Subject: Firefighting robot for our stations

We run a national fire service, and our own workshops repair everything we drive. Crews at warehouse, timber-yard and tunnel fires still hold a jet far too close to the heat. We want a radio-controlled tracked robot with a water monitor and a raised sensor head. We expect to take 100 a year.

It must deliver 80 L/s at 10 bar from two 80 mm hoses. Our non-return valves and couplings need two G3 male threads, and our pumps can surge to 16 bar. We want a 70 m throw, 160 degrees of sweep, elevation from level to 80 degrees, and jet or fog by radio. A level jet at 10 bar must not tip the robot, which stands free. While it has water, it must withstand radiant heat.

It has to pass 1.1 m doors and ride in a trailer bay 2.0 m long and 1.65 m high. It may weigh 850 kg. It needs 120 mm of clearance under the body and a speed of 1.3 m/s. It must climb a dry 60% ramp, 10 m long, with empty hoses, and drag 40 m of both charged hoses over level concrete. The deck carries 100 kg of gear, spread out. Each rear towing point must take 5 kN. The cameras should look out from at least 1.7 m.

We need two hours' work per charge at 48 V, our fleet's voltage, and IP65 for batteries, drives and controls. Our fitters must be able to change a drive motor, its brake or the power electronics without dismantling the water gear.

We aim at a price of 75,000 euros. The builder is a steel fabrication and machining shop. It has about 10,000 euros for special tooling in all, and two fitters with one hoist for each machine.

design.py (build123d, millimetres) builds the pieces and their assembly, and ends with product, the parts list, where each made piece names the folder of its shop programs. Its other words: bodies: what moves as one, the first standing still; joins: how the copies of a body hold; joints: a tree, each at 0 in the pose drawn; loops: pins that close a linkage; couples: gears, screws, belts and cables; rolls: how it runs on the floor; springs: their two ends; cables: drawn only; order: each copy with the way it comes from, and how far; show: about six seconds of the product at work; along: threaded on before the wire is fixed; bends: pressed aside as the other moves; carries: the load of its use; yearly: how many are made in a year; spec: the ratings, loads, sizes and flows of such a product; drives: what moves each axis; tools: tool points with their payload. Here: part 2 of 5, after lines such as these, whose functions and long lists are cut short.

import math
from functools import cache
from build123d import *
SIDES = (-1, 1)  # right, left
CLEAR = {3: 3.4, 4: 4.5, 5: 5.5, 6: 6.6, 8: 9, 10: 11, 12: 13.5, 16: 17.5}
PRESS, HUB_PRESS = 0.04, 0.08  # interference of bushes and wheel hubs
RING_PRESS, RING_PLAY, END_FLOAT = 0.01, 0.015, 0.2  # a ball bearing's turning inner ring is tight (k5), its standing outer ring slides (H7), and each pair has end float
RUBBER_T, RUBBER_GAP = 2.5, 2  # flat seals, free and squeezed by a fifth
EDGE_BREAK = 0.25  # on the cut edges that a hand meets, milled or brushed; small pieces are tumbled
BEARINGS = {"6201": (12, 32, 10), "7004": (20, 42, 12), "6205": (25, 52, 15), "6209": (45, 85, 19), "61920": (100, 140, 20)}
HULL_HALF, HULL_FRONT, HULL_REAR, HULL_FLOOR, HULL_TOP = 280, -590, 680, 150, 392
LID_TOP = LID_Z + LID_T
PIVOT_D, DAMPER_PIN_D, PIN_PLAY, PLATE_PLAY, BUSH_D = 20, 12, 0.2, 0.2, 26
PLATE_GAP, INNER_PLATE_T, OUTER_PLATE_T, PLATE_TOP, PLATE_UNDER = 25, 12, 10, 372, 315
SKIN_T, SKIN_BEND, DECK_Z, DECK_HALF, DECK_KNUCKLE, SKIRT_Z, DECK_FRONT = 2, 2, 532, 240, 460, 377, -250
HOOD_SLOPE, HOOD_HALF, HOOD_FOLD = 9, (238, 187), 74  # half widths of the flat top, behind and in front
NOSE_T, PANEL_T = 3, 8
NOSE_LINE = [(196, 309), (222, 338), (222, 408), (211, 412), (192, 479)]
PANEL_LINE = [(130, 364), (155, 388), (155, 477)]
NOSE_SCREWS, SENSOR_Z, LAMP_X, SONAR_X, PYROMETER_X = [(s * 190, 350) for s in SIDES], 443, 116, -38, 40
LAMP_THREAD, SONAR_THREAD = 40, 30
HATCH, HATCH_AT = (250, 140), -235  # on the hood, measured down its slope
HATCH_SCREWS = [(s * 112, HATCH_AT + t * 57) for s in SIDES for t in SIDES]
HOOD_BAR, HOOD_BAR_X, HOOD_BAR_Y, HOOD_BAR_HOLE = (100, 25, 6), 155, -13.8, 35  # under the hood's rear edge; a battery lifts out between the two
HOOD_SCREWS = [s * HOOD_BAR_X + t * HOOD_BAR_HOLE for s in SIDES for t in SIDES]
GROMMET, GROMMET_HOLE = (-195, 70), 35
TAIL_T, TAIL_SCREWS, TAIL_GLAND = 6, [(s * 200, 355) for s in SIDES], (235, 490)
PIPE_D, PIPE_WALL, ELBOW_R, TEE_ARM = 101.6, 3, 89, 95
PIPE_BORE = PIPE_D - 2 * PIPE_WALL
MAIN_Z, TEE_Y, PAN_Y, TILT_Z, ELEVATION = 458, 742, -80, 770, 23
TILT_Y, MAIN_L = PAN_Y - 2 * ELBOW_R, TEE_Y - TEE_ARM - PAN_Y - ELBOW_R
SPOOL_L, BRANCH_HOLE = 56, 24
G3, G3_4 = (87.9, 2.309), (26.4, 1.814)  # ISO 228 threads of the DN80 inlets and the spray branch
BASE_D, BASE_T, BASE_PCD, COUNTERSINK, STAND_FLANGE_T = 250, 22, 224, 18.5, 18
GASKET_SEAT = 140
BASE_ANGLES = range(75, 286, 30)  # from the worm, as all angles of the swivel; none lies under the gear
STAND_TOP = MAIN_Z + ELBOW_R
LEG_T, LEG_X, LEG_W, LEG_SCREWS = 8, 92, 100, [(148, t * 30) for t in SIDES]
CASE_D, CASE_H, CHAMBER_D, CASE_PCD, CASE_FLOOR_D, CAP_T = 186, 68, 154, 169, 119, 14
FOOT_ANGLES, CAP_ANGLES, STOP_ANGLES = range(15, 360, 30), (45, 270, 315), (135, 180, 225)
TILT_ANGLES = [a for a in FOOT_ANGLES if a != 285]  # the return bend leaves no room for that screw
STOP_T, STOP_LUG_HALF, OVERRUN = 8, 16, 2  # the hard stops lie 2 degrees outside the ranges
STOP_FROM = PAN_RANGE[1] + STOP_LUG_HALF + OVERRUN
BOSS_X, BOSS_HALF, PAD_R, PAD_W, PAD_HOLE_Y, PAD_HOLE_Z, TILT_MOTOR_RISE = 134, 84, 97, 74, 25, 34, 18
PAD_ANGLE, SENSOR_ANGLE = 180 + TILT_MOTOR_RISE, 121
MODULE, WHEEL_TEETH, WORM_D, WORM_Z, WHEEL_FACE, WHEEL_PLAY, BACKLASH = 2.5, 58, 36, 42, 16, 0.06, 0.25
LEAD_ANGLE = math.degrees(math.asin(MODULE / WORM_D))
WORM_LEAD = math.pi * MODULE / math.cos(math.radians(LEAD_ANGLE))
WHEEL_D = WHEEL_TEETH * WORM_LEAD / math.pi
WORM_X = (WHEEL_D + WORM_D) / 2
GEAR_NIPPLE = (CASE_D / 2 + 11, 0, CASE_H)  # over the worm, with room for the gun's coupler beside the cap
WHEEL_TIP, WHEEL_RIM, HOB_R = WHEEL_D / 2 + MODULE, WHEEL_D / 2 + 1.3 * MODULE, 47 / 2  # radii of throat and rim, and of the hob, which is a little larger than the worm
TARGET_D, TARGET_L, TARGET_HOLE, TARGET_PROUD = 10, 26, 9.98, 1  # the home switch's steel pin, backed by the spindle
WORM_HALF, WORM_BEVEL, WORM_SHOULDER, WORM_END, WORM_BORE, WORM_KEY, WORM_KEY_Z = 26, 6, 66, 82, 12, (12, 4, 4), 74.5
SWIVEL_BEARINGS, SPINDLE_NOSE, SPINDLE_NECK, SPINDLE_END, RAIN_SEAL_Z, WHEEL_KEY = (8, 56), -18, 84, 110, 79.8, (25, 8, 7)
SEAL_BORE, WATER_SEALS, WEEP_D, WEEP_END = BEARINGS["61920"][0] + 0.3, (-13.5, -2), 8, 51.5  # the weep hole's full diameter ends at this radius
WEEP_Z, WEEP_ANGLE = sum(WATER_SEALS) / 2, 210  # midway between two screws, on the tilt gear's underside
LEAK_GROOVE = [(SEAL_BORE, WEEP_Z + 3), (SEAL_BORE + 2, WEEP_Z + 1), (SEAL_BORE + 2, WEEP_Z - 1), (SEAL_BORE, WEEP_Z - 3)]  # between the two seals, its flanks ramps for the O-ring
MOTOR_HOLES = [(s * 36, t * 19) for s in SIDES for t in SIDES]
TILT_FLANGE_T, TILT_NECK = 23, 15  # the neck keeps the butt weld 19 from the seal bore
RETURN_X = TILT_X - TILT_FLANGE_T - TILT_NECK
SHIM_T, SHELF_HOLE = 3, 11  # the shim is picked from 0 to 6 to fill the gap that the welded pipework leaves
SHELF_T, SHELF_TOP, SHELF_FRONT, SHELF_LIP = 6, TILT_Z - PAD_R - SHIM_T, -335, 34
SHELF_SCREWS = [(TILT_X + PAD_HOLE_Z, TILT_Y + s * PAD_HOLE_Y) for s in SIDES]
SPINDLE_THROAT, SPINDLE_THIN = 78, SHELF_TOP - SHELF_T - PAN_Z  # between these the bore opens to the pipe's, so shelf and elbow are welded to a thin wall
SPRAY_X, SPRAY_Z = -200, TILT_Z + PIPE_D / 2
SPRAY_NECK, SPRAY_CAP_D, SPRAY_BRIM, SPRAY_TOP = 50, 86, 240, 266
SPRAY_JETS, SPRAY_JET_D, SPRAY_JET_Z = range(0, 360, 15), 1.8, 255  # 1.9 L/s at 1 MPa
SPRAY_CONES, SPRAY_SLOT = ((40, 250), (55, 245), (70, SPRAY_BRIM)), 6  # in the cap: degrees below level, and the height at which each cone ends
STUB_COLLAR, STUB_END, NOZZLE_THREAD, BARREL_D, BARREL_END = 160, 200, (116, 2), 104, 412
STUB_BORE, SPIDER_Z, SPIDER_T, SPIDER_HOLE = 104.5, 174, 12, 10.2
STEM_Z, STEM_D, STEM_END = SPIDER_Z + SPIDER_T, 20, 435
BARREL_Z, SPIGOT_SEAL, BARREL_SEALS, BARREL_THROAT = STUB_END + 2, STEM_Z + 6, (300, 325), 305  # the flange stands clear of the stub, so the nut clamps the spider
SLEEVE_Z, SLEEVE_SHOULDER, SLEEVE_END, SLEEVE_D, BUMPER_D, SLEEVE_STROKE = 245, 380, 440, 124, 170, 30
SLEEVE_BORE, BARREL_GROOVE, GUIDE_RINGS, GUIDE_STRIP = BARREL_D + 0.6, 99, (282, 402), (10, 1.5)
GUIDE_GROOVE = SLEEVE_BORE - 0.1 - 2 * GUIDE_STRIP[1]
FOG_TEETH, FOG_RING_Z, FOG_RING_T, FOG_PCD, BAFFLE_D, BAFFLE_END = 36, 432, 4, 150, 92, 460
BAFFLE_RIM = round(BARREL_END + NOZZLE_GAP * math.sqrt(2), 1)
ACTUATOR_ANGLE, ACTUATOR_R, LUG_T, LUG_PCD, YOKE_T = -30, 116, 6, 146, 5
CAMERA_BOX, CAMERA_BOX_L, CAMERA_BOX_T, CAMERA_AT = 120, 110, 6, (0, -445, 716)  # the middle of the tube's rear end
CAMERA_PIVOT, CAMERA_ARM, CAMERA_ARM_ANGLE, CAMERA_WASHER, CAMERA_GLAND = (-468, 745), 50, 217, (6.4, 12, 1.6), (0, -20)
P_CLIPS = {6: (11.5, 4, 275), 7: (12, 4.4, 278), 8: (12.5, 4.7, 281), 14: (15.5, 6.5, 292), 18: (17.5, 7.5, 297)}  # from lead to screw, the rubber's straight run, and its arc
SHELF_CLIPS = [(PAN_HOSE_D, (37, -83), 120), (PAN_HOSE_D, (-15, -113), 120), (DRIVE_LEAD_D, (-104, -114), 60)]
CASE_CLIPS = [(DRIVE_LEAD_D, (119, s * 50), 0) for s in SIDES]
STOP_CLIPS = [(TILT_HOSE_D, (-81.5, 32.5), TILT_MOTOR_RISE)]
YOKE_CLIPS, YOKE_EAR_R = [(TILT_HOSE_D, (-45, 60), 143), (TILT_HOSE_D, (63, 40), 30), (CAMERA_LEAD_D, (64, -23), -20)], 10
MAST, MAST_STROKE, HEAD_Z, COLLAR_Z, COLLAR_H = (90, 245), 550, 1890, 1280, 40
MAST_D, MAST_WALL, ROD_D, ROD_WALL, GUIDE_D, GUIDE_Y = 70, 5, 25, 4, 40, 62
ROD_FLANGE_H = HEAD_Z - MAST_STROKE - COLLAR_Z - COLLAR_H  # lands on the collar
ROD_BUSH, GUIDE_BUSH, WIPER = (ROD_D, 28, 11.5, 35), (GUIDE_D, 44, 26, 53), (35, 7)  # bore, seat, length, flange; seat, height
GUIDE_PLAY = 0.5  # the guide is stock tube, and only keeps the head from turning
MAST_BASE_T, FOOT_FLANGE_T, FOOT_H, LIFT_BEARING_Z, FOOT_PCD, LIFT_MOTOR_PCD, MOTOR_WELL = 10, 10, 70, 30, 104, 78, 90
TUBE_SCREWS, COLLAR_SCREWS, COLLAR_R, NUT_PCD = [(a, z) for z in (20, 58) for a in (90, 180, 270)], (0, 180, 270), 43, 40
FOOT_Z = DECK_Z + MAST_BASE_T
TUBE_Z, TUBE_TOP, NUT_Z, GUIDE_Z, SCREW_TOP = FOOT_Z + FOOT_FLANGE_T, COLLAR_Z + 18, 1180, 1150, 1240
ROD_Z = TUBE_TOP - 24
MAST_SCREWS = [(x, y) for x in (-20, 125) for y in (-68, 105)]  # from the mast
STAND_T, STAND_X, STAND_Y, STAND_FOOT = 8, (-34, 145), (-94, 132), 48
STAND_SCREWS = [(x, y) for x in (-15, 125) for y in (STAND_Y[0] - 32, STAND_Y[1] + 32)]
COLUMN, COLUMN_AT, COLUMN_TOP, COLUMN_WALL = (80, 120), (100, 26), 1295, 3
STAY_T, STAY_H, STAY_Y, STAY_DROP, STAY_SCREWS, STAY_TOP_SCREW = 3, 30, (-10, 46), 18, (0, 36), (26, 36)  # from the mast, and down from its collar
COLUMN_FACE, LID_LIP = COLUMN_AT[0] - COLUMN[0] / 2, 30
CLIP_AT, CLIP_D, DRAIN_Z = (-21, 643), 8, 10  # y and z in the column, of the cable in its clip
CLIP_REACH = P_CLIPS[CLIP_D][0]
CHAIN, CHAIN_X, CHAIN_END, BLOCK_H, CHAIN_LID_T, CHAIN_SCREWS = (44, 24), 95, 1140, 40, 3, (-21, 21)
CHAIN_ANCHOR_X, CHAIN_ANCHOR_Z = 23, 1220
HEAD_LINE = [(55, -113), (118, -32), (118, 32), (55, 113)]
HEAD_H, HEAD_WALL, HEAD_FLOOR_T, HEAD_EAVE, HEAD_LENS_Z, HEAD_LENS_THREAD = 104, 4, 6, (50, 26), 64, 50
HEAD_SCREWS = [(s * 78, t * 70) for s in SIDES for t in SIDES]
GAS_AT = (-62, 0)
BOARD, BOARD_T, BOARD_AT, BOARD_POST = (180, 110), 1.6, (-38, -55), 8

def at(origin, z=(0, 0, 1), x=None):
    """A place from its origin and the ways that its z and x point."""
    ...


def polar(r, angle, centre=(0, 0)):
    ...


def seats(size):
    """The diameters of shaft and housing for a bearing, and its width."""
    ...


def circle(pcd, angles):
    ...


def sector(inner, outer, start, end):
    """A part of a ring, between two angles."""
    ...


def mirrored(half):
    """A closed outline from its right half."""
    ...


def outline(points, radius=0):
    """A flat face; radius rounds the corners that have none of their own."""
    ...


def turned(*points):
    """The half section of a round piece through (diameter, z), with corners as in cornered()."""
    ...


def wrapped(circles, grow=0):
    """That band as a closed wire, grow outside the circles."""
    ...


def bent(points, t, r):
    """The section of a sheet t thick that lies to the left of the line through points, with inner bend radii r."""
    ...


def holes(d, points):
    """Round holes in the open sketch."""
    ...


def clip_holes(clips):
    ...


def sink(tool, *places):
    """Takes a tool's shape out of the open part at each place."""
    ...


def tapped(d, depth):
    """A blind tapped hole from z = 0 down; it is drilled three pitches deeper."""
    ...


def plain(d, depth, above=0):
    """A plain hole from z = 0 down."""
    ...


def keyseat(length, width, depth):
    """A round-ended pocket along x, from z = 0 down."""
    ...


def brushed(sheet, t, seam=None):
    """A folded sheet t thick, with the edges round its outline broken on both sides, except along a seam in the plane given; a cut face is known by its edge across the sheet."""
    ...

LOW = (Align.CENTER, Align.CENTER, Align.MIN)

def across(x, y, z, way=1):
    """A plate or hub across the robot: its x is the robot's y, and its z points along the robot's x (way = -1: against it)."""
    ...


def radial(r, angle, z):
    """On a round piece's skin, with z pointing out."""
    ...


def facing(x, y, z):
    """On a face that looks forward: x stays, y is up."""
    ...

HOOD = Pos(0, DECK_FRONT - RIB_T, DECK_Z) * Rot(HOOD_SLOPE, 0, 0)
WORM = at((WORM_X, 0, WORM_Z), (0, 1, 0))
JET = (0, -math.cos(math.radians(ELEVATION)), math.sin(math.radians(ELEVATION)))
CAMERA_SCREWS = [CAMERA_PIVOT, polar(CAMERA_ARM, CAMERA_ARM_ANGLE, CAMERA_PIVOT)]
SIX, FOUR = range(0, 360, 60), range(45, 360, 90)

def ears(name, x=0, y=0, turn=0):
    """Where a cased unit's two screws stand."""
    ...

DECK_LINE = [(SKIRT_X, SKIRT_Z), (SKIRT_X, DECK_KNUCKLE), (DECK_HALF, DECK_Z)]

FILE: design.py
def hood_sheet():
    """In the plane of its top, which falls and narrows toward the nose; each side folds down on to the hull."""
    length = (HOOD.position.Y - HULL_FRONT - 0.1) / math.cos(math.radians(HOOD_SLOPE))
    rear, front = Vector(HOOD_HALF[0], -0.5, 0), Vector(HOOD_HALF[1], 0.4 - length, 0)
    along = (front - rear).normalized()
    fold = Axis(rear - (0, 0, SKIN_T + SKIN_BEND), -along)
    edge = Plane(rear, x_dir=along, z_dir=(0, 0, 1))
    side = Plane((Pos(fold.position) * Location((0, 0, 0), fold.direction, HOOD_FOLD) * Pos(-fold.position) * edge.location))
    world = Plane(HOOD * side.location)

    def corner(y):
        """Where the side meets the hull's top at y."""
        a, b, dy, dz = world.x_dir, world.y_dir, y - world.origin.Y, HULL_TOP + 0.7 - world.origin.Z
        det = a.Y * b.Z - a.Z * b.Y
        return (dy * b.Z - dz * b.Y) / det, (a.Y * dz - a.Z * dy) / det

    with BuildPart() as hood:
        extrude(outline([(0, rear.Y), (rear.X, rear.Y), (front.X, front.Y), (0, front.Y)]), -SKIN_T)
        revolve(Face(Wire.make_polygon([rear, front, front - (0, 0, SKIN_T), rear - (0, 0, SKIN_T)])), fold, HOOD_FOLD)
        extrude(side * outline([(0, 0), ((front - rear).length, 0), corner(HULL_FRONT + 0.1), corner(HOOD.position.Y - 0.4)]), -SKIN_T)
        mirror(about=Plane.YZ)
        with BuildSketch():
            with Locations((0, HATCH_AT)):
                RectangleRounded(HATCH[0] - 50, HATCH[1] - 50, 10)
            with Locations(*HATCH_SCREWS):
                Circle(3.2)  # M5 clinch nuts
            with Locations(*((x, HOOD_BAR_Y) for x in HOOD_SCREWS)):
                Circle(4)
        extrude(amount=-SKIN_T, mode=Mode.SUBTRACT)
    return hood.part


def make_hood():
    with BuildPart() as hood:
        add(brushed(hood_sheet(), SKIN_T, seam=Plane(HOOD.inverse() * facing(0, HULL_FRONT, 0))))
        chamfer(hood.edges().filter_by(Axis.X).group_by(Axis.Y)[0], EDGE_BREAK)  # the brow, over the nose plate
    return hood.part


def make_hatch():
    with BuildPart() as hatch:
        with BuildSketch():
            with Locations((0, HATCH_AT)):
                RectangleRounded(*HATCH, 6)
            holes(CLEAR[5], HATCH_SCREWS)
        extrude(amount=SKIN_T)
    return hatch.part


def sensor_holes(play):
    holes(LAMP_THREAD + play, [(s * LAMP_X, SENSOR_Z) for s in SIDES])
    holes(SONAR_THREAD + play, [(SONAR_X, SENSOR_Z), (PYROMETER_X, SENSOR_Z)])


def make_nose_plate():
    with BuildPart() as plate:
        with BuildSketch():
            add(outline(mirrored(NOSE_LINE), 3))
            holes(CLEAR[8], NOSE_SCREWS)
            sensor_holes(2)
        extrude(amount=NOSE_T)
    return plate.part


def make_lamp_panel():
    with BuildPart() as panel:
        with BuildSketch():
            add(outline(mirrored(PANEL_LINE), 5))
            sensor_holes(0.5)
        extrude(amount=PANEL_T)
    return panel.part


# Water main: stainless, welded, under the cover

def pipe(length, d=PIPE_D, wall=PIPE_WALL):
    with BuildPart() as tube:
        with BuildSketch():
            Circle(d / 2)
            Circle(d / 2 - wall, mode=Mode.SUBTRACT)
        extrude(amount=length)
    return tube.part


def branch_pipe(length, z):
    """With a hole on +x for a branch."""
    with BuildPart() as tube:
        add(pipe(length))
        sink(plain(BRANCH_HOLE, 10, 1), across(PIPE_D / 2, 0, z))
    return tube.part


def make_main_pipe():
    return pipe(MAIN_L)


def make_inlet_spool():
    return branch_pipe(SPOOL_L, SPOOL_L / 2)  # the right one has the drain below it, the left one the pressure transmitter on top


def stand_flange_blank():
    return turned((PIPE_D + 0.6, 0), (GASKET_SEAT, 0), (GASKET_SEAT, RUBBER_GAP), (BASE_D, RUBBER_GAP, -1), (BASE_D, -STAND_FLANGE_T, -1), (114, -STAND_FLANGE_T), (PIPE_D + 0.6, -4))


def make_stand_flange():
    with BuildPart() as flange:  # the gasket lies in a recess, so the flanges meet; the cone lets the elbow in from below
        revolve(stand_flange_blank(), Axis.Z)
        sink(plain(10, STAND_FLANGE_T, RUBBER_GAP), *circle(BASE_PCD, BASE_ANGLES))
    return flange.part


def make_stand_leg():
    top = STAND_TOP - STAND_FLANGE_T - HULL_TOP
    with BuildPart() as leg:
        extrude(Plane.XZ * bent([(LEG_X, top), (LEG_X, 0), (LEG_SCREWS[0][0] + 20, 0)], LEG_T, 12), LEG_W / 2, both=True)
        sink(plain(CLEAR[10], LEG_T), *((*p, LEG_T) for p in LEG_SCREWS))
    return leg.part


def make_leg_gusset():
    x, toe, top = LEG_X + LEG_T, LEG_SCREWS[0][0] + 18, STAND_TOP - STAND_FLANGE_T - HULL_TOP - 6
    with BuildPart() as gusset:  # carries the jet's moment into the leg's foot
        extrude(outline([(x, LEG_T, -14), (toe, LEG_T), (toe, LEG_T + 10), (x + 12, top), (x, top)]), LEG_T)
    return gusset.part


def make_tail_plate():
    with BuildPart() as plate:
        with BuildSketch():
            add(outline(mirrored([(225, 335), *DECK_LINE]), 4))
            holes(PIPE_D + 0.3, [(0, MAIN_Z)])
            holes(CLEAR[8], TAIL_SCREWS)
            holes(16, [TAIL_GLAND])  # M16 x 1.5
        extrude(amount=TAIL_T)
    return plate.part


def make_inlet_stub():
    with BuildPart() as stub:  # G3 thread
        revolve(turned((PIPE_BORE, 0), (PIPE_D, 0), (PIPE_D, 24), (84, 24), (84, 29), (G3[0], 29), (G3[0], 48, -1.6), (76, 48), (76, 22), (PIPE_BORE, 4)), Axis.Z)
    return stub.part


# Swivel, used for pan and tilt

def swivel_face(d):
    """A flange's face: a pilot for the housing, and the bore in which the spindle's O-rings run."""
    return [(90, SPINDLE_NOSE - 1), (SEAL_BORE, SPINDLE_NOSE - 1), (SEAL_BORE, 3, -1.5), (CASE_FLOOR_D - 0.1, 3, -0.5), (CASE_FLOOR_D - 0.1, 0), (d, 0, -1)]


def leak_off(d):
    """What passes the first O-ring runs out of the open flange, in sight, before it can reach the bearings."""
    revolve(turned(*LEAK_GROOVE, (SEAL_BORE - 2, WEEP_Z)), Axis.Z, mode=Mode.SUBTRACT)
    drill = Solid.revolve(turned((0, WEEP_END - 0.3 * WEEP_D), (WEEP_D, WEEP_END), (WEEP_D, d / 2), (0, d / 2)), 360, Axis.Z)
    sink(drill, radial(0, WEEP_ANGLE, WEEP_Z))


def base_flange_blank():
    return turned(*swivel_face(BASE_D), (BASE_D, -BASE_T, -1), (90, -BASE_T))


def make_base_flange():
    with BuildPart() as flange:
        revolve(base_flange_blank(), Axis.Z)
        leak_off(BASE_D)
        sink(plain(CLEAR[10], BASE_T), *circle(BASE_PCD, BASE_ANGLES))
        sink(plain(CLEAR[8], BASE_T), *circle(CASE_PCD, FOOT_ANGLES))
        sink(Solid.make_cone(COUNTERSINK / 2, 0, COUNTERSINK / 2), *((*p, -BASE_T) for p in circle(CASE_PCD, FOOT_ANGLES)))
    return flange.part


def make_base_gasket():
    d = GASKET_SEAT - 0.4
    return pipe(RUBBER_T, d, (d - PIPE_BORE) / 2)


def tilt_flange_blank():
    neck = -TILT_FLANGE_T - TILT_NECK
    return turned(*swivel_face(CASE_D), (CASE_D, -TILT_FLANGE_T, -2), (PIPE_D, -TILT_FLANGE_T), (PIPE_D, neck), (PIPE_BORE, neck), (90, neck + 8))


def make_tilt_flange():
    with BuildPart() as flange:
        revolve(tilt_flange_blank(), Axis.Z)
        leak_off(CASE_D)
        sink(plain(CLEAR[8], TILT_FLANGE_T), *circle(CASE_PCD, TILT_ANGLES))
    return flange.part


def case_sketch():
    """A drum with the worm's boss on one side and a mounting pad on the other."""
    with BuildSketch() as case:
        Circle(CASE_D / 2)
        add(outline([(30, -BOSS_HALF), (BOSS_X, -BOSS_HALF, 6), (BOSS_X, BOSS_HALF, 6), (30, BOSS_HALF)]))
        add(Rot(0, 0, PAD_ANGLE) * outline([(60, -PAD_W / 2 - 24), (PAD_R, -PAD_W / 2, 5), (PAD_R, PAD_W / 2, 5), (60, PAD_W / 2 + 24)]))
        corners = [v for v in case.vertices() if abs(math.hypot(v.X, v.Y) - CASE_D / 2) < 0.01]
        fillet(corners, 12)
    return case.sketch


def make_gear_housing():
    _, seat, width = seats("61920")
    floor = SWIVEL_BEARINGS[0]
    with BuildPart() as housing:
        extrude(case_sketch(), CASE_H)
        revolve(turned((0, 0), (CASE_FLOOR_D, 0), (CASE_FLOOR_D, floor), (seat, floor), (seat, floor + width, -1), (CHAMBER_D, floor + width), (CHAMBER_D, CASE_H), (0, CASE_H)), Axis.Z, mode=Mode.SUBTRACT)
        sink(plain(seats("7004")[1], BOSS_HALF, BOSS_HALF), WORM)
        sink(tapped(8, 15), *(at((*p, 0), (0, 0, -1)) for p in circle(CASE_PCD, FOOT_ANGLES)))
        sink(tapped(8, 16), *((*p, CASE_H) for p in circle(CASE_PCD, CAP_ANGLES + STOP_ANGLES)))
        sink(tapped(5, 9), *(at((WORM_X + x, s * BOSS_HALF, WORM_Z + z), (0, s, 0)) for s in SIDES for x, z in MOTOR_HOLES))
        sink(tapped(8, 16), *(Rot(0, 0, PAD_ANGLE) * across(PAD_R, s * PAD_HOLE_Y, PAD_HOLE_Z) for s in SIDES))
        sink(plain(12, 20), radial(CASE_D / 2, SENSOR_ANGLE, WORM_Z))  # M12 x 1 home switch
        sink(plain(6, CASE_H - WORM_Z - 6), GEAR_NIPPLE)
        sink(tapped(5, 9), *((*p, CASE_H) for p in clip_holes(CASE_CLIPS)))
    return housing.part


def make_bearing_cap():
    _, seat, width = seats("61920")
    z, top = SWIVEL_BEARINGS[1], CASE_H + CAP_T
    with BuildPart() as cap:
        revolve(turned((seat, z, -0.5), (CHAMBER_D - 0.1, z, -2), (CHAMBER_D - 0.1, CASE_H), (CASE_D, CASE_H), (CASE_D, top, -1.5), (110.3, top, -0.8), (110.3, z + width + 1.5), (CASE_FLOOR_D, z + width + 1.5),
                       (CASE_FLOOR_D, z + width + END_FLOAT), (seat, z + width + END_FLOAT)), Axis.Z)
        sink(plain(CLEAR[8], CAP_T), *((*p, top) for p in circle(CASE_PCD, CAP_ANGLES + STOP_ANGLES)))
    return cap.part


def make_stop_plate():
    with BuildPart() as plate:  # on the bearing cap
        extrude(sector(60, CASE_D / 2 + 4, STOP_FROM, 360 - STOP_FROM), STOP_T, dir=(0, 0, 1))
        sink(plain(CLEAR[8], STOP_T), *((*p, STOP_T) for p in circle(CASE_PCD, STOP_ANGLES)))
        sink(Solid.make_cone(COUNTERSINK / 2, 0, COUNTERSINK / 2), *(at((*p, STOP_T), (0, 0, -1)) for p in circle(CASE_PCD, STOP_ANGLES)))
        sink(plain(5, STOP_T), *((*p, STOP_T) for p in clip_holes(STOP_CLIPS)))
    return plate.part


def make_stop_lug():
    with BuildPart() as lug:  # welded on the spindle's neck before its seats are turned
        extrude(sector(PIPE_D / 2 + 0.1, 75, -STOP_LUG_HALF, STOP_LUG_HALF), STOP_T, dir=(0, 0, 1))
    return lug.part


def groove(d, floor, z, width):
    """Four corners of a half section, about z."""
    return [(d, z - width / 2), (floor, z - width / 2), (floor, z + width / 2), (d, z + width / 2)]


def make_spindle():
    d, _, width = seats("61920")
    nose, shoulder, clip = 99.9, SWIVEL_BEARINGS[1] + width, SWIVEL_BEARINGS[0]
    with BuildPart() as spindle:
        revolve(turned((86, SPINDLE_NOSE), (nose, SPINDLE_NOSE, -0.6), *(p for z in WATER_SEALS for p in groove(nose, 94.6, z, 4.8)),  # O-ring grooves
                       (nose, clip - 3.15), (96.5, clip - 3.15), (96.5, clip), (d, clip),  # DIN 471 groove
                       (d, shoulder), (110, shoulder), *groove(110, 106.3, RAIN_SEAL_Z, 3.2),  # O-ring against rain and spray
                       (110, SPINDLE_NECK), (PIPE_D, SPINDLE_NECK), (PIPE_D, SPINDLE_END), (PIPE_BORE, SPINDLE_END), (PIPE_BORE, SPINDLE_THIN), (86, SPINDLE_THROAT)), Axis.Z)
        sink(keyseat(*WHEEL_KEY[:2], 4), at((d / 2, 0, WORM_Z), (1, 0, 0), (0, 0, 1)))  # DIN 6885
    return spindle.part


def hob_shift(z):
    """How far the hob's tip circle has drawn back from the wheel's root, z from the mid-plane."""
    return HOB_R - math.sqrt(HOB_R ** 2 - z ** 2)


def tooth_space(z):
    """The section of the wheel's tooth space on +x, z from the mid-plane."""
    pitch, shift, lead = WHEEL_D / 2, hob_shift(z), math.radians(LEAD_ANGLE)
    flank = math.atan(math.tan(math.radians(20)) / math.cos(lead))

    def half_space(r):
        involute = lambda a: math.tan(a) - a
        return math.degrees((WORM_LEAD / 2 + BACKLASH - 2 * shift * math.tan(flank)) / WHEEL_D + involute(math.acos(pitch * math.cos(flank) / r)) - involute(flank))

    root, top, turn = pitch - 1.25 * MODULE + shift, WHEEL_RIM + 0.3, math.degrees(z * math.tan(lead) / pitch)
    down, up = ([(*polar(r, turn + s * half_space(r)), z) for r in (root, (root + top) / 2, top)[::s]] for s in SIDES)
    return Face(Wire([Edge.make_three_point_arc(*down), Edge.make_line(down[-1], up[0]), Edge.make_three_point_arc(*up), Edge.make_line(up[-1], down[0])]))


def wheel_blank():
    shaft, _, width = seats("61920")
    bore, rim = shaft + WHEEL_PLAY, 2 * WHEEL_RIM
    low, high, half = SWIVEL_BEARINGS[0] + width, SWIVEL_BEARINGS[1], WHEEL_FACE / 2
    return turned((bore, low, -0.5), (114, low), (114, WORM_Z - half), (rim, WORM_Z - half), (rim, WORM_Z + half), (114, WORM_Z + half), (114, high), (bore, high, -0.5))


def make_worm_wheel():
    """Bronze, with throated teeth that wrap the hardened, polished worm; they slide at 0.2 m/s in grease.

    Once run in, one tooth alone bears 340 MPa along its line of contact at the rated 150 N m, and 480 at the peak; CuSn12 takes 425 for 25,000 hours and 680 for 1,500.
    """
    with BuildPart() as space:
        loft([tooth_space(k * (WHEEL_FACE + 1) / 6) for k in range(-3, 4)])
    with BuildPart() as wheel:
        revolve(wheel_blank(), Axis.Z)
        with Locations((0, 0, WORM_Z)):
            Torus(WHEEL_TIP + HOB_R, HOB_R, mode=Mode.SUBTRACT)
        sink(space.part, *(Pos(0, 0, WORM_Z) * Rot(0, 0, 360 * k / WHEEL_TEETH) for k in range(WHEEL_TEETH)))
        Box(BEARINGS["61920"][0] / 2 + 3.3, 8, CASE_H, align=(Align.MIN, Align.CENTER, Align.MIN), mode=Mode.SUBTRACT)  # DIN 6885
        sink(plain(TARGET_HOLE, TARGET_L + 1, 2), radial(WHEEL_TIP, SENSOR_ANGLE, WORM_Z))  # for the home switch's steel target, in teeth that never mesh
    return wheel.part


def worm_blank(stock=0):
    """stock: what the lathe leaves on the journals for grinding."""
    journal, tip, root = seats("7004")[0] + stock, WORM_D + 2 * MODULE, WORM_D - 2.5 * MODULE - 0.75
    half = [(tip, WORM_HALF - WORM_BEVEL), (root, WORM_HALF), (root, WORM_SHOULDER), (journal, WORM_SHOULDER)]
    return turned((0, -WORM_END), (journal, -WORM_END, -0.5), *((d, -z) for d, z in half[::-1]), *half, (journal, WORM_END, -0.5), (0, WORM_END))


def make_worm():
    """Single start, right hand, with a tooth on -x at z = 0; the motor's keyed shaft enters at +z."""
    flank = math.tan(math.radians(20))
    widths = [(WORM_D / 2 + h, WORM_LEAD / 4 + 0.1 + h * flank) for h in (-1.25 * MODULE, MODULE + 0.5)]
    groove = Plane.XZ * outline([*widths, *((r, -w) for r, w in widths[::-1])])
    turn = Solid.sweep(groove, Wire(Edge.make_helix(WORM_LEAD, WORM_LEAD, WORM_D / 2)), is_frenet=True)
    with BuildPart() as worm:
        revolve(worm_blank(), Axis.Z)
        for k in range(-4, 4):
            sink(turn, (0, 0, k * WORM_LEAD))
        sink(plain(WORM_BORE, WORM_END - WORM_SHOULDER + 1), (0, 0, WORM_END))
        sink(keyseat(28, WORM_KEY[1], 6), at((11, 0, WORM_END), (1, 0, 0), (0, 0, 1)))  # the keyway is milled through the wall
    return worm.part


def make_worm_cover():
    seat, depth = BEARINGS["7004"][1], BOSS_HALF - WORM_SHOULDER - BEARINGS["7004"][2] - 0.1
    with BuildPart() as cover:
        with BuildSketch():
            RectangleRounded(84, 50, 6)
            holes(CLEAR[5], MOTOR_HOLES)
        extrude(amount=8)
        revolve(turned((36, 0), (36, -depth), (seat - 0.1, -depth), (seat - 0.1, 0)), Axis.Z)
    return cover.part


def make_cross_pipe():
    return branch_pipe(-ELBOW_R - RETURN_X, SPRAY_X - RETURN_X)

def shelf_sheet():
    """Ties the tilt gear to the pan spindle; drawn about the pan axis, from its top down."""
    front, pad = SHELF_FRONT - PAN_Y, [(x, y - PAN_Y) for x, y in SHELF_SCREWS]
    with BuildPart() as shelf:
        extrude(Plane.YZ * bent([(front, SHELF_LIP - SHELF_T), (front, -SHELF_T), (100, -SHELF_T)], SHELF_T, 12), 250, both=True)
        extrude(Pos(0, 0, -10) * outline([(-215, front - 5), (-25, front - 5), (-25, front + 25), (70, -45, 40), (70, 66, 60), (-75, 66, 60), (-100, -80, 40), (-215, -135, 20)]), 60, mode=Mode.INTERSECT)
        sink(plain(PIPE_D + 0.3, SHELF_T), (0, 0))
        sink(plain(SHELF_HOLE, SHELF_T), *pad)  # drilled after welding, in a jig on the tilt flange
        for d, angles in ((16, CAP_ANGLES), (20, STOP_ANGLES)):
            sink(plain(d, SHELF_T), *circle(CASE_PCD, [a + 90 for a in angles]))  # way in for the cap's screws
        sink(plain(5, SHELF_T), *clip_holes(SHELF_CLIPS))
    return shelf.part


def make_shelf():
    return brushed(shelf_sheet(), SHELF_T)


def make_shelf_shim():
    with BuildPart() as shim:
        with BuildSketch():
            RectangleRounded(40, PAD_W, 3)
            holes(SHELF_HOLE, [(0, s * PAD_HOLE_Y) for s in SIDES])
        extrude(amount=SHIM_T)
    return shim.part


# Cooling spray on top of the monitor

def make_spray_riser():
    with BuildPart() as riser:  # also the branch for drain and pressure transmitter; its spigot ends flush with the pipe's bore
        revolve(turned((18, -PIPE_WALL), (BRANCH_HOLE - 0.2, -PIPE_WALL, -0.5), (BRANCH_HOLE - 0.2, 0), (38, 0), (38, 16, -1), (23, 16), (23, 19), (G3_4[0], 19), (G3_4[0], 29, -1.2), (18, 29)), Axis.Z)
    return riser.part


def make_spray_body():
    with BuildPart() as body:
        revolve(turned((18, 67), (G3_4[0], 67, -1.2), (G3_4[0], 77), (23, 77), (23, 80), (40, 80), (40, 100), (66, 104), (66, 136, -1), (62, 136), (62, 186, -1), (38, 186), (38, 200), (32, 200), (32, 204), (36, 204),
                       (36, 222, -1.5), (18, 222)), Axis.Z)  # M36 x 2 on top
    return body.part


def make_spray_ring():
    with BuildPart() as ring:
        revolve(turned((38.3, 186), (68, 186, -1.5), (68, 204, -1.5), (38.3, 204)), Axis.Z)
    return ring.part


def make_spray_head():
    roof = SPRAY_JET_Z + 2
    with BuildPart() as head:
        revolve(turned((36, 204), (62, 204, -1), (62, 232), (SPRAY_NECK, 240), (SPRAY_NECK, SPRAY_TOP, -0.5), (0, SPRAY_TOP), (0, roof), (24, roof), (24, 228), (36, 228)), Axis.Z)
        sink(plain(SPRAY_JET_D, 16, 1), *(radial(SPRAY_NECK / 2, a, SPRAY_JET_Z) for a in SPRAY_JETS))
        sink(plain(6, SPRAY_TOP - roof), (0, 0, SPRAY_TOP))
    return head.part


def spray_slots():
    """The direction and the floor of each slot across the cap: one jet in three leaves by the first cone, one by the second."""
    return [(angle, z) for k, (_, z) in enumerate(SPRAY_CONES[:-1]) for angle in SPRAY_JETS[k::len(SPRAY_CONES)] if angle < 180]


def make_spray_cap():
    """A slotted deflector: it throws three rings of water, which reach the deck's height 240, 420 and 680 from the riser."""
    bore, top = SPRAY_NECK + 0.2, SPRAY_TOP + 4
    cones = [(bore, SPRAY_JET_Z + 3)]
    for slope, z in SPRAY_CONES:
        d, start = cones[-1]
        cones.append((d + 2 * (start - z) / math.tan(math.radians(slope)), z))
    with BuildPart() as cap:
        revolve(turned((SPRAY_CAP_D, SPRAY_BRIM), (SPRAY_CAP_D, top, -3), (CLEAR[6], top), (CLEAR[6], SPRAY_TOP), (bore, SPRAY_TOP), *cones), Axis.Z)
        for angle, z in spray_slots():
            with Locations(Pos(0, 0, SPRAY_BRIM) * Rot(0, 0, angle)):
                Box(SPRAY_CAP_D + 2, SPRAY_SLOT, z - SPRAY_BRIM, align=LOW, mode=Mode.SUBTRACT)
    return cap.part


# Nozzle

def make_outlet_stub():
    d = NOZZLE_THREAD[0]
    with BuildPart() as stub:
        revolve(turned((PIPE_BORE, ELBOW_R), (PIPE_D, ELBOW_R), (PIPE_D, STUB_COLLAR), (122, STUB_COLLAR), (122, 172, -1), (d - 3.4, 172), (d - 3.4, 177), (d, 177), (d, STUB_END, -1.5),
                       (STUB_BORE, STUB_END, -1.5), (STUB_BORE, SPIDER_Z), (88, SPIDER_Z), (88, ELBOW_R + 30)), Axis.Z)
    return stub.part


def make_nozzle_yoke():
    """Welded behind the stub's collar; carries the sleeve actuator, the camera's cheek and the clips of their leads."""
    ear = polar(ACTUATOR_R, ACTUATOR_ANGLE)
    with BuildPart() as yoke:
        with BuildSketch():
            Circle(66)
            add(Face(wrapped([(0, 0, 40), (*ear, 28)])))
            add(outline([(-72, -45), (0, -45), (0, 40), (-72, 40)], 2))
            for d, hole, angle in YOKE_CLIPS[:2]:
                add(Face(wrapped([(0, 0, 60), (*polar(P_CLIPS[d][0], angle, hole), YOKE_EAR_R)])))
            holes(5, clip_holes(YOKE_CLIPS))
            holes(PIPE_D + 0.6, [(0, 0)])
            holes(CLEAR[6], [polar(16, ACTUATOR_ANGLE + s * 90, ear) for s in SIDES])
            holes(12, [ear])
        extrude(amount=YOKE_T)
    return yoke.part


def make_camera_cheek():
    """In the robot's y and z, at the drawn elevation. The camera swings about its rear screw: at the top of the slot, where it is clamped for work, it looks along the jet."""
    jet = lambda u, up: (TILT_Y + u * JET[1] + up * JET[2], TILT_Z + u * JET[2] - up * JET[1])
    back = STUB_COLLAR - YOKE_T
    with BuildPart() as cheek:
        with BuildSketch():
            add(outline([jet(back - 30, 40), jet(back, 40), jet(back, -48), (-470, 776), (-530, 740), (-530, 695), (-445, 695), jet(back - 30, -70)], 3))
            holes(CLEAR[6], [CAMERA_PIVOT])
            SlotArc(Edge.make_three_point_arc(*(polar(CAMERA_ARM, CAMERA_ARM_ANGLE - t * ELEVATION, CAMERA_PIVOT) for t in (0, 0.5, 1))), CLEAR[6], mode=Mode.SUBTRACT)
        extrude(amount=YOKE_T)
    return cheek.part


def make_spider():
    with BuildSketch() as windows:
        Circle(44)
        Circle(15, mode=Mode.SUBTRACT)
        with PolarLocations(30, 4, start_angle=45):
            Rectangle(40, 12, mode=Mode.SUBTRACT)
        fillet(windows.vertices(), 3)
    with BuildPart() as spider:  # holds the baffle against 4.5 kN, clamped between the stub's shoulder and the barrel's spigot
        with BuildSketch():
            Circle(STUB_BORE / 2 - 0.15)
            add(windows.sketch, mode=Mode.SUBTRACT)
            holes(SPIDER_HOLE, [(0, 0)])
        extrude(amount=SPIDER_T)
    return spider.part


def make_coupling_nut():
    d, lip = NOZZLE_THREAD[0], BARREL_Z + 6
    with BuildPart() as nut:
        revolve(turned((d, 180, -1), (128, 180, -1.5), (128, lip + 10, -3), (BARREL_D + 0.4, lip + 10), (BARREL_D + 0.4, lip), (d, lip)), Axis.Z)
    return nut.part


def make_nozzle_barrel():
    rear, front = (groove(BARREL_D, GUIDE_GROOVE, z, GUIDE_STRIP[0] + 0.3) for z in GUIDE_RINGS)
    grooves = [*rear, *(p for z in BARREL_SEALS for p in groove(BARREL_D, BARREL_GROOVE, z, 4.8)), *front]
    d = STUB_BORE - 0.15
    spigot = [(88, STEM_Z), (d, STEM_Z, -0.5), *groove(d, BARREL_GROOVE, SPIGOT_SEAL, 4.8), (d, BARREL_Z)]
    with BuildPart() as barrel:
        revolve(turned(*spigot, (111, BARREL_Z), (111, BARREL_Z + 6), (BARREL_D, BARREL_Z + 6), *grooves, (BARREL_D, BARREL_END, -1.5), (92, BARREL_END), (74, BARREL_END - 22), (74, BARREL_THROAT), (88, BARREL_THROAT - 30)), Axis.Z)
    return barrel.part


def make_baffle_stem():
    with BuildPart() as stem:
        revolve(turned((0, STEM_Z), (STEM_D, STEM_Z, -1), (STEM_D, STEM_END, -1), (0, STEM_END)), Axis.Z)
        sink(tapped(10, 24), (0, 0, STEM_END), at((0, 0, STEM_Z), (0, 0, -1)))
    return stem.part


def make_baffle():
    nose = BAFFLE_RIM - (BAFFLE_D - 28) / 2
    with BuildPart() as baffle:
        revolve(turned((STEM_D + 0.05, nose, -0.5), (28, nose), (BAFFLE_D, BAFFLE_RIM), (BAFFLE_D, 446), (58, BAFFLE_END), (30, BAFFLE_END), (30, BAFFLE_END - 5), (CLEAR[10], BAFFLE_END - 5), (CLEAR[10], STEM_END), (STEM_D + 0.05, STEM_END)), Axis.Z)
    return baffle.part


def make_pattern_sleeve():
    """Drawn back, it lets the baffle's cone of water out on to the fog ring's teeth; pushed forward, its bore turns the cone into a straight jet."""
    with BuildPart() as sleeve:
        revolve(turned((SLEEVE_BORE, SLEEVE_Z, -1.5), (SLEEVE_D, SLEEVE_Z, -2), (SLEEVE_D, SLEEVE_SHOULDER), (160, SLEEVE_SHOULDER, -0.5), (BUMPER_D, SLEEVE_SHOULDER + 14), (BUMPER_D, SLEEVE_END, 4), (160.4, SLEEVE_END, -0.5), (160.4, FOG_RING_Z),
                       (138, FOG_RING_Z), (SLEEVE_BORE, FOG_RING_Z - 16)), Axis.Z)
        sink(tapped(4, 8), *((*p, FOG_RING_Z) for p in circle(FOG_PCD, FOUR)))
        sink(tapped(6, 12), *(at((*p, SLEEVE_SHOULDER), (0, 0, -1)) for p in circle(LUG_PCD, (ACTUATOR_ANGLE - 20, ACTUATOR_ANGLE + 20))))
    return sleeve.part


def make_fog_ring():
    step = 360 / FOG_TEETH
    with BuildPart() as ring:
        with BuildSketch():
            Circle(80)
            add(outline([polar(r, step * (k + t)) for k in range(FOG_TEETH) for r, t in ((63, 0.35), (63, 0.65), (70, 0.8), (70, 1.2))]), mode=Mode.SUBTRACT)
            holes(CLEAR[4], circle(FOG_PCD, FOUR))
        extrude(amount=FOG_RING_T)
    return ring.part


def make_sleeve_lug():
    screws, ear = circle(LUG_PCD, (ACTUATOR_ANGLE - 20, ACTUATOR_ANGLE + 20)), polar(ACTUATOR_R, ACTUATOR_ANGLE)
    with BuildPart() as lug:
        with BuildSketch():
            add(Face(wrapped([(*screws[0], 12), (*ear, 16), (*screws[1], 12)])))
            holes(SLEEVE_D + 1, [(0, 0)])
            holes(CLEAR[6], screws)
            holes(CLEAR[8], [ear])
        extrude(amount=LUG_T)
    return lug.part


def make_camera_box():
    with BuildPart() as box:
        with BuildSketch():
            RectangleRounded(CAMERA_BOX, CAMERA_BOX, 10)
            RectangleRounded(CAMERA_BOX - 2 * CAMERA_BOX_T, CAMERA_BOX - 2 * CAMERA_BOX_T, 10 - CAMERA_BOX_T, mode=Mode.SUBTRACT)
        extrude(amount=CAMERA_BOX_L)
        sink(plain(6, CAMERA_BOX_T), *(across(-CAMERA_BOX / 2, z - CAMERA_AT[2], CAMERA_AT[1] - y, -1) for y, z in CAMERA_SCREWS))
    return box.part


def make_camera_front():
    with BuildPart() as plate:
        with BuildSketch():
            RectangleRounded(CAMERA_BOX, CAMERA_BOX, 10)
            holes(76.5, [(0, 0)])
        extrude(amount=CAMERA_BOX_T)
    return plate.part


def make_camera_back():
    with BuildPart() as plate:
        with BuildSketch():
            RectangleRounded(CAMERA_BOX, CAMERA_BOX, 10)
            holes(CLEAR[5], [(s * 26, 0) for s in SIDES])
            holes(12, [CAMERA_GLAND])  # M12 x 1.5
        extrude(amount=CAMERA_BOX_T)
    return plate.part


# Mast

def make_mast_stand():
    (near, far), top = STAND_Y, DECK_Z - SKIN_T - LID_TOP
    with BuildPart() as stand:  # a hat section under the deck
        extrude(Plane.YZ.offset(STAND_X[0]) * bent([(near - STAND_FOOT - 6, 0), (near, 0), (near, top - STAND_T), (far, top - STAND_T), (far, 0), (far + STAND_FOOT + 6, 0)], STAND_T, 12), STAND_X[1] - STAND_X[0], dir=(1, 0, 0))
        sink(plain(8, STAND_T), *((*p, top) for p in MAST_SCREWS))
        sink(plain(CLEAR[8], STAND_T), *((*p, STAND_T) for p in STAND_SCREWS))
        extrude(Pos(0, 0, top) * outline([(STAND_X[0] - 5, -47), (47, -47, 30), (47, 47, 30), (STAND_X[0] - 5, 47)]), -STAND_T, mode=Mode.SUBTRACT)
        sink(plain(GROMMET_HOLE + 14, STAND_T), (*COLUMN_AT, top))
    return stand.part


def make_mast_base():
    with BuildPart() as base:
        with BuildSketch():
            add(outline([(-64, -84), (146, -84), (146, 122), (-64, 122)], 14))
            holes(MOTOR_WELL, [(0, 0)])
            holes(16, [COLUMN_AT])  # M16 x 1.5
            holes(CLEAR[8], MAST_SCREWS)
            holes(6, circle(FOOT_PCD, FOUR))
        extrude(amount=MAST_BASE_T)
    return base.part


def make_column():
    with BuildPart() as column:
        with BuildSketch():
            RectangleRounded(*COLUMN, 2 * COLUMN_WALL)
            RectangleRounded(COLUMN[0] - 2 * COLUMN_WALL, COLUMN[1] - 2 * COLUMN_WALL, COLUMN_WALL, mode=Mode.SUBTRACT)
        extrude(amount=COLUMN_TOP - FOOT_Z)
        chamfer(column.edges().filter_by(Plane.XY), EDGE_BREAK)
        sink(plain(CLEAR[5], COLUMN_WALL), across(COLUMN[0] / 2, CLIP_AT[0] + CLIP_REACH, CLIP_AT[1]))
        sink(plain(CLEAR[5], COLUMN_WALL), *(at((CHAIN_X - COLUMN_AT[0] + s * CHAIN_ANCHOR_X, COLUMN[1] / 2, CHAIN_ANCHOR_Z - FOOT_Z), (0, 1, 0)) for s in SIDES))
        sink(plain(5, COLUMN_WALL), *(across(-COLUMN[0] / 2, y - COLUMN_AT[1], COLLAR_Z - STAY_DROP - FOOT_Z, -1) for y in STAY_SCREWS))
        sink(plain(8, COLUMN_WALL), at((0, COLUMN[1] / 2, DRAIN_Z), (0, 1, 0)))  # lets the rain out
    return column.part


def make_mast_foot():
    _, seat, width = seats("6201")
    spigot, clip = MAST_D - 2 * MAST_WALL - 0.4, LIFT_BEARING_Z + width
    with BuildPart() as foot:
        revolve(turned((28, 0, -0.5), (116, 0), (116, FOOT_FLANGE_T, -1), (spigot, FOOT_FLANGE_T), (spigot, FOOT_H, -1.5), (32.5, FOOT_H, -0.5), (32.5, clip + 6), (seat, clip + 5),
                       (seat, clip + 1.3), (33.7, clip + 1.3), (33.7, clip), (seat, clip),  # DIN 472 groove
                       (seat, LIFT_BEARING_Z), (28, LIFT_BEARING_Z)), Axis.Z)
        sink(plain(CLEAR[6], FOOT_FLANGE_T), *((*p, FOOT_FLANGE_T) for p in circle(FOOT_PCD, FOUR)))
        sink(plain(5, FOOT_FLANGE_T), *((*p, FOOT_FLANGE_T) for p in circle(LIFT_MOTOR_PCD, range(0, 360, 90))))
        sink(tapped(5, 8), *(radial(spigot / 2, *p) for p in TUBE_SCREWS))
    return foot.part


def make_mast_tube():
    with BuildPart() as tube:
        add(pipe(TUBE_TOP - TUBE_Z, MAST_D, MAST_WALL))
        sink(plain(CLEAR[5], MAST_WALL + 1), *(radial(MAST_D / 2, a, z - FOOT_FLANGE_T) for a, z in TUBE_SCREWS))
        sink(plain(5, MAST_WALL + 1), *(radial(MAST_D / 2, a, COLLAR_Z + 9 - TUBE_Z) for a in COLLAR_SCREWS))
    return tube.part


def make_mast_collar():
    with BuildPart() as collar:
        extrude(Face(wrapped([(0, 0, COLLAR_R), (0, GUIDE_Y, 29)])), COLLAR_H)
        sink(plain(MAST_D + 0.3, TUBE_TOP - COLLAR_Z), (0, 0, TUBE_TOP - COLLAR_Z))
        sink(plain(ROD_BUSH[1], COLLAR_H), (0, 0, COLLAR_H))
        sink(plain(*WIPER), (0, 0, COLLAR_H))
        sink(plain(GUIDE_BUSH[1], COLLAR_H), (0, GUIDE_Y, COLLAR_H))
        sink(plain(CLEAR[5], COLLAR_R - MAST_D / 2 + 1), *(radial(COLLAR_R, a, 9) for a in COLLAR_SCREWS))
        sink(tapped(5, 10), at((*STAY_TOP_SCREW, 0), (0, 0, -1)))
    return collar.part


def make_mast_stay():
    """Ties the collar to the column; drawn about the mast, from the collar's underside."""
    (near, far), face = STAY_Y, COLUMN_FACE - STAY_T
    with BuildPart() as stay:
        extrude(Plane.XZ.offset(-near) * bent([(COLUMN_FACE, -STAY_H), (COLUMN_FACE, 0), (STAY_TOP_SCREW[0] - 8, 0)], STAY_T, STAY_T), far - near, dir=(0, 1, 0))
        sink(plain(MAST_D + 2, STAY_T), (0, 0))
        sink(plain(CLEAR[5] + 0.5, STAY_T), STAY_TOP_SCREW)
        sink(keyseat(CLEAR[5] + 2, CLEAR[5], STAY_T), *(at((face, y, -STAY_DROP), (-1, 0, 0), (0, 0, 1)) for y in STAY_SCREWS))
    return stay.part


def make_nut_holder():
    guide, top = MAST_D - 2 * MAST_WALL - 0.6, TUBE_TOP - NUT_Z - (ROD_BUSH[1] - ROD_D) / 2
    with BuildPart() as holder:  # runs in the mast tube and stops under the rod bush's flange; the weld fills the chamfer
        revolve(turned((28.2, 0, -0.5), (guide, 0, -1.5), (guide, 26, -1.5), (36, 26), (36, top, -1), (ROD_D + 0.2, top, -3), (ROD_D + 0.2, ROD_Z - NUT_Z), (19, ROD_Z - NUT_Z), (19, 26), (28.2, 26)), Axis.Z)
        sink(tapped(5, 11), *(at((*p, 0), (0, 0, -1)) for p in circle(NUT_PCD, FOUR)))
    return holder.part


def make_lift_rod():
    length = HEAD_Z - ROD_FLANGE_H - ROD_Z
    with BuildPart() as rod:
        add(pipe(length, ROD_D, ROD_WALL))
        sink(plain(20, 24), (0, 0, length))  # M20 x 2.5
    return rod.part


def make_rod_flange():
    seat = -ROD_FLANGE_H
    with BuildPart() as flange:
        revolve(turned((0, seat - 22), (20, seat - 22, -1.5), (20, seat - 5), (16.4, seat - 5), (16.4, seat), (44, seat, -0.5), (44, -10), (62, -7), (62, 0), (0, 0)), Axis.Z)
        sink(tapped(10, 16), (0, 0))
    return flange.part


def make_guide_bush():
    """From its flange's underside down."""
    d, seat, length, flange = GUIDE_BUSH
    bore, rim = d + GUIDE_PLAY, (seat - d) / 2
    with BuildPart() as bush:
        revolve(turned((bore, rim - length, -0.5), (seat + PRESS, rim - length, -0.5), (seat + PRESS, 0), (flange, 0), (flange, rim), (bore, rim, -0.5)), Axis.Z)
    return bush.part


def make_guide_tube():
    return pipe(HEAD_Z - 4 - GUIDE_Z, GUIDE_D, 2)


def make_guide_plug():
    with BuildPart() as plug:
        revolve(turned((10, -22), (GUIDE_D - 4.3, -22, -1), (GUIDE_D - 4.3, -4), (GUIDE_D, -4), (GUIDE_D, 0), (10, 0)), Axis.Z)
    return plug.part


def make_chain_block():
    with BuildPart() as block:
        with BuildSketch():
            Rectangle(50, 60)
            holes(14, [(0, 0)])
            holes(CLEAR[6], [(0, y) for y in CHAIN_SCREWS])
        extrude(amount=BLOCK_H)
    return block.part


def make_column_lid():
    width, (front, rear) = COLUMN[0] + 8, (COLUMN_AT[1] + s * (COLUMN[1] / 2 + 6) for s in SIDES)
    with BuildPart() as lid:  # its rear edge is folded down
        extrude(Plane.YZ.offset(COLUMN_AT[0] - CHAIN_X) * bent([(front, 0), (rear, 0), (rear, CHAIN_LID_T - LID_LIP)], CHAIN_LID_T, CHAIN_LID_T), width / 2, both=True)
        fillet(lid.edges().filter_by(Axis.Z).group_by(Axis.Y)[0] + lid.edges().filter_by(Axis.Y).group_by(Axis.Z)[0], 6)
        sink(plain(20, CHAIN_LID_T), (0, 0, CHAIN_LID_T))
        sink(plain(CLEAR[6], CHAIN_LID_T), *((0, y, CHAIN_LID_T) for y in CHAIN_SCREWS))
    return lid.part


def make_head_floor():
    with BuildPart() as floor:
        with BuildSketch():
            add(outline(mirrored(HEAD_LINE), 12))
            holes(CLEAR[10], [(0, 0), (0, GUIDE_Y)])
            holes(CLEAR[5], HEAD_SCREWS)
            holes(16, [(CHAIN_X, 0)])  # M16 x 1.5
            holes(6, [(CHAIN_X, y) for y in CHAIN_SCREWS])
            holes(5, ears("Gas detector", *GAS_AT))
            holes(8, [(GAS_AT[0] + s * 12, t * 14) for s in SIDES for t in SIDES])  # air for the gas detector
        extrude(amount=HEAD_FLOOR_T)
    return floor.part


def head_body(inset):
    """The faceted head, or the room inside it."""
    half, top = HEAD_LINE[1][0], HEAD_H - inset
    with BuildPart() as body:
        with BuildSketch():
            add(outline(mirrored(HEAD_LINE), 12))
            if inset:
                offset(amount=-inset)
        extrude(amount=top)
        slope = HEAD_EAVE[1] / HEAD_EAVE[0]
        drop = inset * math.hypot(1, slope)
        for s in SIDES:
            split(bisect_by=Plane((s * (half - HEAD_EAVE[0]), 0, HEAD_H - drop), z_dir=(s * slope, 0, 1)), keep=Keep.BOTTOM)
    return body.part


def head_casting():
    with BuildPart() as room:  # with a boss for each screw
        add(head_body(HEAD_WALL))
        with Locations(*HEAD_SCREWS):
            Cylinder(7, HEAD_H, align=LOW, mode=Mode.SUBTRACT)
        fillet(room.edges().filter_by_position(Axis.Z, 1, HEAD_H), 2)
    with BuildPart() as shell:
        add(head_body(0))
        add(room.part, mode=Mode.SUBTRACT)
    return shell.part


def make_head_shell():
    with BuildPart() as shell:
        add(head_casting())
        sink(plain(HEAD_LENS_THREAD + 1, 10, 1), *(at((0, s * HEAD_LINE[-1][1], HEAD_LENS_Z), (0, s, 0)) for s in SIDES))
        sink(tapped(5, 11), *(at((*p, 0), (0, 0, -1)) for p in HEAD_SCREWS))
    return shell.part



HEADS = {"ISO4762": {3: (5.5, 3, 2.5), 4: (7, 4, 3), 5: (8.5, 5, 4), 6: (10, 6, 5), 8: (13, 8, 6), 10: (16, 10, 8), 12: (18, 12, 10), 16: (24, 16, 14)},
         "ISO7380": {4: (7.6, 2.2, 2.5), 5: (9.5, 2.75, 3), 6: (10.5, 3.3, 4), 8: (14, 4.4, 5)}, "ISO10642": {8: (17.92, 4.96, 5)}}  # head diameter, height, key


def hexagon(flats, z, height, mode=Mode.ADD):
    extrude(Pos(0, 0, z) * outline([polar(flats / math.sqrt(3), a) for a in SIX]), height, mode=mode)


@cache
def make_screw(name):
    standard, size = name.split()[:2]
    d, length = map(int, size[1:].split("x"))
    head, high, key = HEADS[standard][d]
    crown = [(head, high, -0.1 * d)] if standard == "ISO4762" else [(head, 0.15 * high), (0.8 * head, 0.68 * high), (0.5 * head, high)]
    with BuildPart() as screw:
        if standard == "ISO10642":
            revolve(turned((0, -length), (d, -length, -0.1 * d), (d, -high), (head, 0), (0, 0)), Axis.Z)
            hexagon(key, -0.7 * high, high, Mode.SUBTRACT)
        else:
            revolve(turned((0, -length), (d, -length, -0.1 * d), (d, 0), (head, 0), *crown, (0, high)), Axis.Z)
            hexagon(key, 0.45 * high, high, Mode.SUBTRACT)
    return screw.part


def shoulder_screw(d, thread, thread_length, head, high, key):
    length = PLATE_GAP + OUTER_PLATE_T
    with BuildPart() as screw:  # ISO 7379
        revolve(turned((0, -length - thread_length), (thread, -length - thread_length, -1), (thread, -length), (d, -length), (d, 0), (head, 0), (head, high, -1), (0, high)), Axis.Z)
        hexagon(key, 0.4 * high, high, Mode.SUBTRACT)
    return screw.part


def make_pivot_screw():
    return shoulder_screw(PIVOT_D, 16, 22, 30, 14, 10)


def make_damper_screw():
    return shoulder_screw(DAMPER_PIN_D, 10, 16, 18, 9, 6)


def nut(d, flats, height):
    with BuildPart() as body:
        hexagon(flats, 0, height)
        sink(plain(d, height), (0, 0, height))
    return body.part


def lock_nut(d, flats, height, top):
    with BuildPart() as body:
        add(nut(d, flats, height))
        revolve(turned((d, height), (1.5 * d, height), (1.28 * d, top), (d, top)), Axis.Z)
    return body.part


def make_home_target():
    with BuildPart() as pin:  # ISO 2338
        revolve(turned((0, 0), (TARGET_D, 0, -1), (TARGET_D, TARGET_L, -1), (0, TARGET_L)), Axis.Z)
    return pin.part


def flat_ring(d, outside, t):
    """A washer or flat seal."""
    return pipe(t, outside, (outside - d) / 2)


def make_clinch_nut():
    with BuildPart() as body:
        revolve(turned((5, -0.9), (6.4, -0.9), (6.4, 0), (8.7, 0), (8.7, 2), (5, 2)), Axis.Z)
    return body.part


def make_board_post():
    with BuildPart() as post:
        hexagon(5.5, 0, BOARD_POST)
        add(plain(3, 5))
        sink(plain(3, 6), (0, 0, BOARD_POST))
    return post.part


def inner_ring(size):
    d, outside, width = BEARINGS[size]
    land, track = d + 0.32 * (outside - d), d + 0.22 * (outside - d)
    with BuildPart() as ring:
        revolve(turned((d, 0), (land, 0), *groove(land, track, width / 2, 0.4 * width), (land, width), (d, width)), Axis.Z)
    return ring.part


def outer_ring(size):
    d, outside, width = BEARINGS[size]
    seal, race = d + 0.32 * (outside - d) + 0.2, d + 0.7 * (outside - d)
    balls = groove(seal, d + 0.22 * (outside - d) + 0.2, width / 2, 0.4 * width - 0.2)
    with BuildPart() as ring:
        revolve(turned((seal, 0.5), (race, 0.5), (race, 0), (outside, 0, -0.3), (outside, width, -0.3), (race, width), (race, width - 0.5), (seal, width - 0.5), *balls[::-1]), Axis.Z)
    return ring.part


def parallel_key(length, width, height):
    """From its seat's floor up."""
    with BuildPart() as key:
        with BuildSketch():
            SlotOverall(length, width)
        extrude(amount=height)
    return key.part


def o_ring(inside, cord=3.5):
    """Free, on its groove's floor; its bore squeezes it by a fifth."""
    with BuildPart() as ring:
        Torus((inside + cord) / 2, cord / 2)
    return ring.part


def shaft_circlip(groove_d, t, lug, back, gap, wide, hole):
    groove = groove_d / 2
    with BuildPart() as clip:  # DIN 471
        with BuildSketch() as flat:
            with Locations((0, 0.2 * back)):
                Circle(groove + 0.8 * back)
            with Locations(*((s * (gap + wide) / 2, -0.6 * groove) for s in SIDES)):
                Rectangle(wide, groove + lug, align=(Align.CENTER, Align.MAX))
            Circle(groove + lug, mode=Mode.INTERSECT)
            Circle(groove, mode=Mode.SUBTRACT)
            Rectangle(gap, groove + 2 * lug, align=(Align.CENTER, Align.MAX), mode=Mode.SUBTRACT)
            fillet(flat.vertices(), 0.15 * back)
            holes(hole, [(s * (gap + wide) / 2, -math.sqrt((groove + lug - hole) ** 2 - (gap + wide) ** 2 / 4)) for s in SIDES])
        extrude(amount=t)
    return clip.part


def make_bore_circlip():
    groove, lug, back, gap, hole = 33.7 / 2, 5.4, 3.2, 6.6, 2.5
    eyes = [polar(groove - lug + hole, -90 + s * 25) for s in SIDES]
    with BuildPart() as clip:  # DIN 472
        with BuildSketch():
            Circle(groove)
            holes(2 * groove - 1.6 * back, [(0, -0.2 * back)])
            with Locations(*eyes):
                Circle(hole)
            Rectangle(gap, 2 * groove, align=(Align.CENTER, Align.MAX), mode=Mode.SUBTRACT)
            holes(hole, eyes)
        extrude(amount=1.2)
    return clip.part


def make_shaft_seal():
    with BuildPart() as seal:
        revolve(turned((45, 0), (49, 0), (50, 5.5), (57, 5.5), (58, 0), (62, 0, -0.4), (62, 8, -0.4), (45, 8), (46.5, 4)), Axis.Z)
    return seal.part


def flanged_bush(d, outside, length, flange):
    """From its flange's underside down."""
    wall = (outside - d) / 2
    with BuildPart() as bush:
        revolve(turned((d + 0.1, wall - length), (outside, wall - length, -0.5), (outside, 0), (flange, 0), (flange, wall), (d + 0.1, wall, -0.5)), Axis.Z)
    return bush.part


def make_rod_wiper():
    d, height = WIPER
    with BuildPart() as wiper:
        revolve(turned((ROD_D + 2, 0), (d, 0, -0.4), (d, height), (d - 3, height), (d - 4, 4), (ROD_D + 3, 4), (ROD_D + 1, height), (ROD_D, height)), Axis.Z)
    return wiper.part


CLIP_W, CLIP_T, CLIP_LINER, CLIP_BEND, CLIP_WIDE, CLIP_LEGS = 12, 0.8, 1.5, 1.5, 14.4, 1.8


def make_clip_band(d=CLIP_D):
    """The cable runs along y; the screw stands on +x."""
    reach = P_CLIPS[d][0]
    end = reach + CLIP_W / 2
    r, b = d / 2 + CLIP_LINER + CLIP_T / 2, CLIP_BEND + CLIP_T / 2  # to the middle of the band: the loop, the upper leg's bend
    middle, upper = r + CLIP_T / 2, 1.5 * CLIP_T + 0.2
    fall = math.degrees(math.asin((middle - upper - b) / (r + b)))
    knee = (r + b) * math.cos(math.radians(fall))
    with BuildPart() as band:
        with BuildLine(Plane.XZ) as path:
            Line((end, CLIP_T / 2), (0, CLIP_T / 2))
            CenterArc((0, middle), r, -90, -270 - fall)
            CenterArc((knee, upper + b), b, 180 - fall, 90 + fall)
            Line((knee, upper), (end, upper))
        with BuildSketch(Plane(origin=(end, 0, CLIP_T / 2), x_dir=(0, 1, 0), z_dir=(-1, 0, 0))):
            Rectangle(CLIP_W, CLIP_T)
        sweep(path=path.line)
        sink(plain(5.3, 5, 5), (reach, 0))
        fillet(band.edges().filter_by(Axis.Z).group_by(Axis.X)[-1], 0.4 * CLIP_W)
    return band.part


def make_clip_liner(d=CLIP_D):
    _, run, arc = P_CLIPS[d]
    with BuildPart() as liner:
        with BuildSketch(Plane.YZ) as channel:  # grips the band's edges
            with Locations((0, (CLIP_T + CLIP_LINER - 0.8) / 2)):
                Rectangle(CLIP_WIDE, CLIP_T + CLIP_LINER + 0.8)
            with Locations((0, CLIP_T / 2)):
                Rectangle(CLIP_W + 0.1, CLIP_T + 0.1, mode=Mode.SUBTRACT)
            with Locations((0, -0.5)):
                Rectangle(CLIP_W - 4, 1.2, mode=Mode.SUBTRACT)
        extrude(amount=run)
        revolve(channel.sketch, axis=Axis((0, 0, d / 2 + CLIP_LINER + CLIP_T), (0, 1, 0)), revolution_arc=arc)
        split(bisect_by=Plane.XY)  # the screw presses the lips flat
    return liner.part
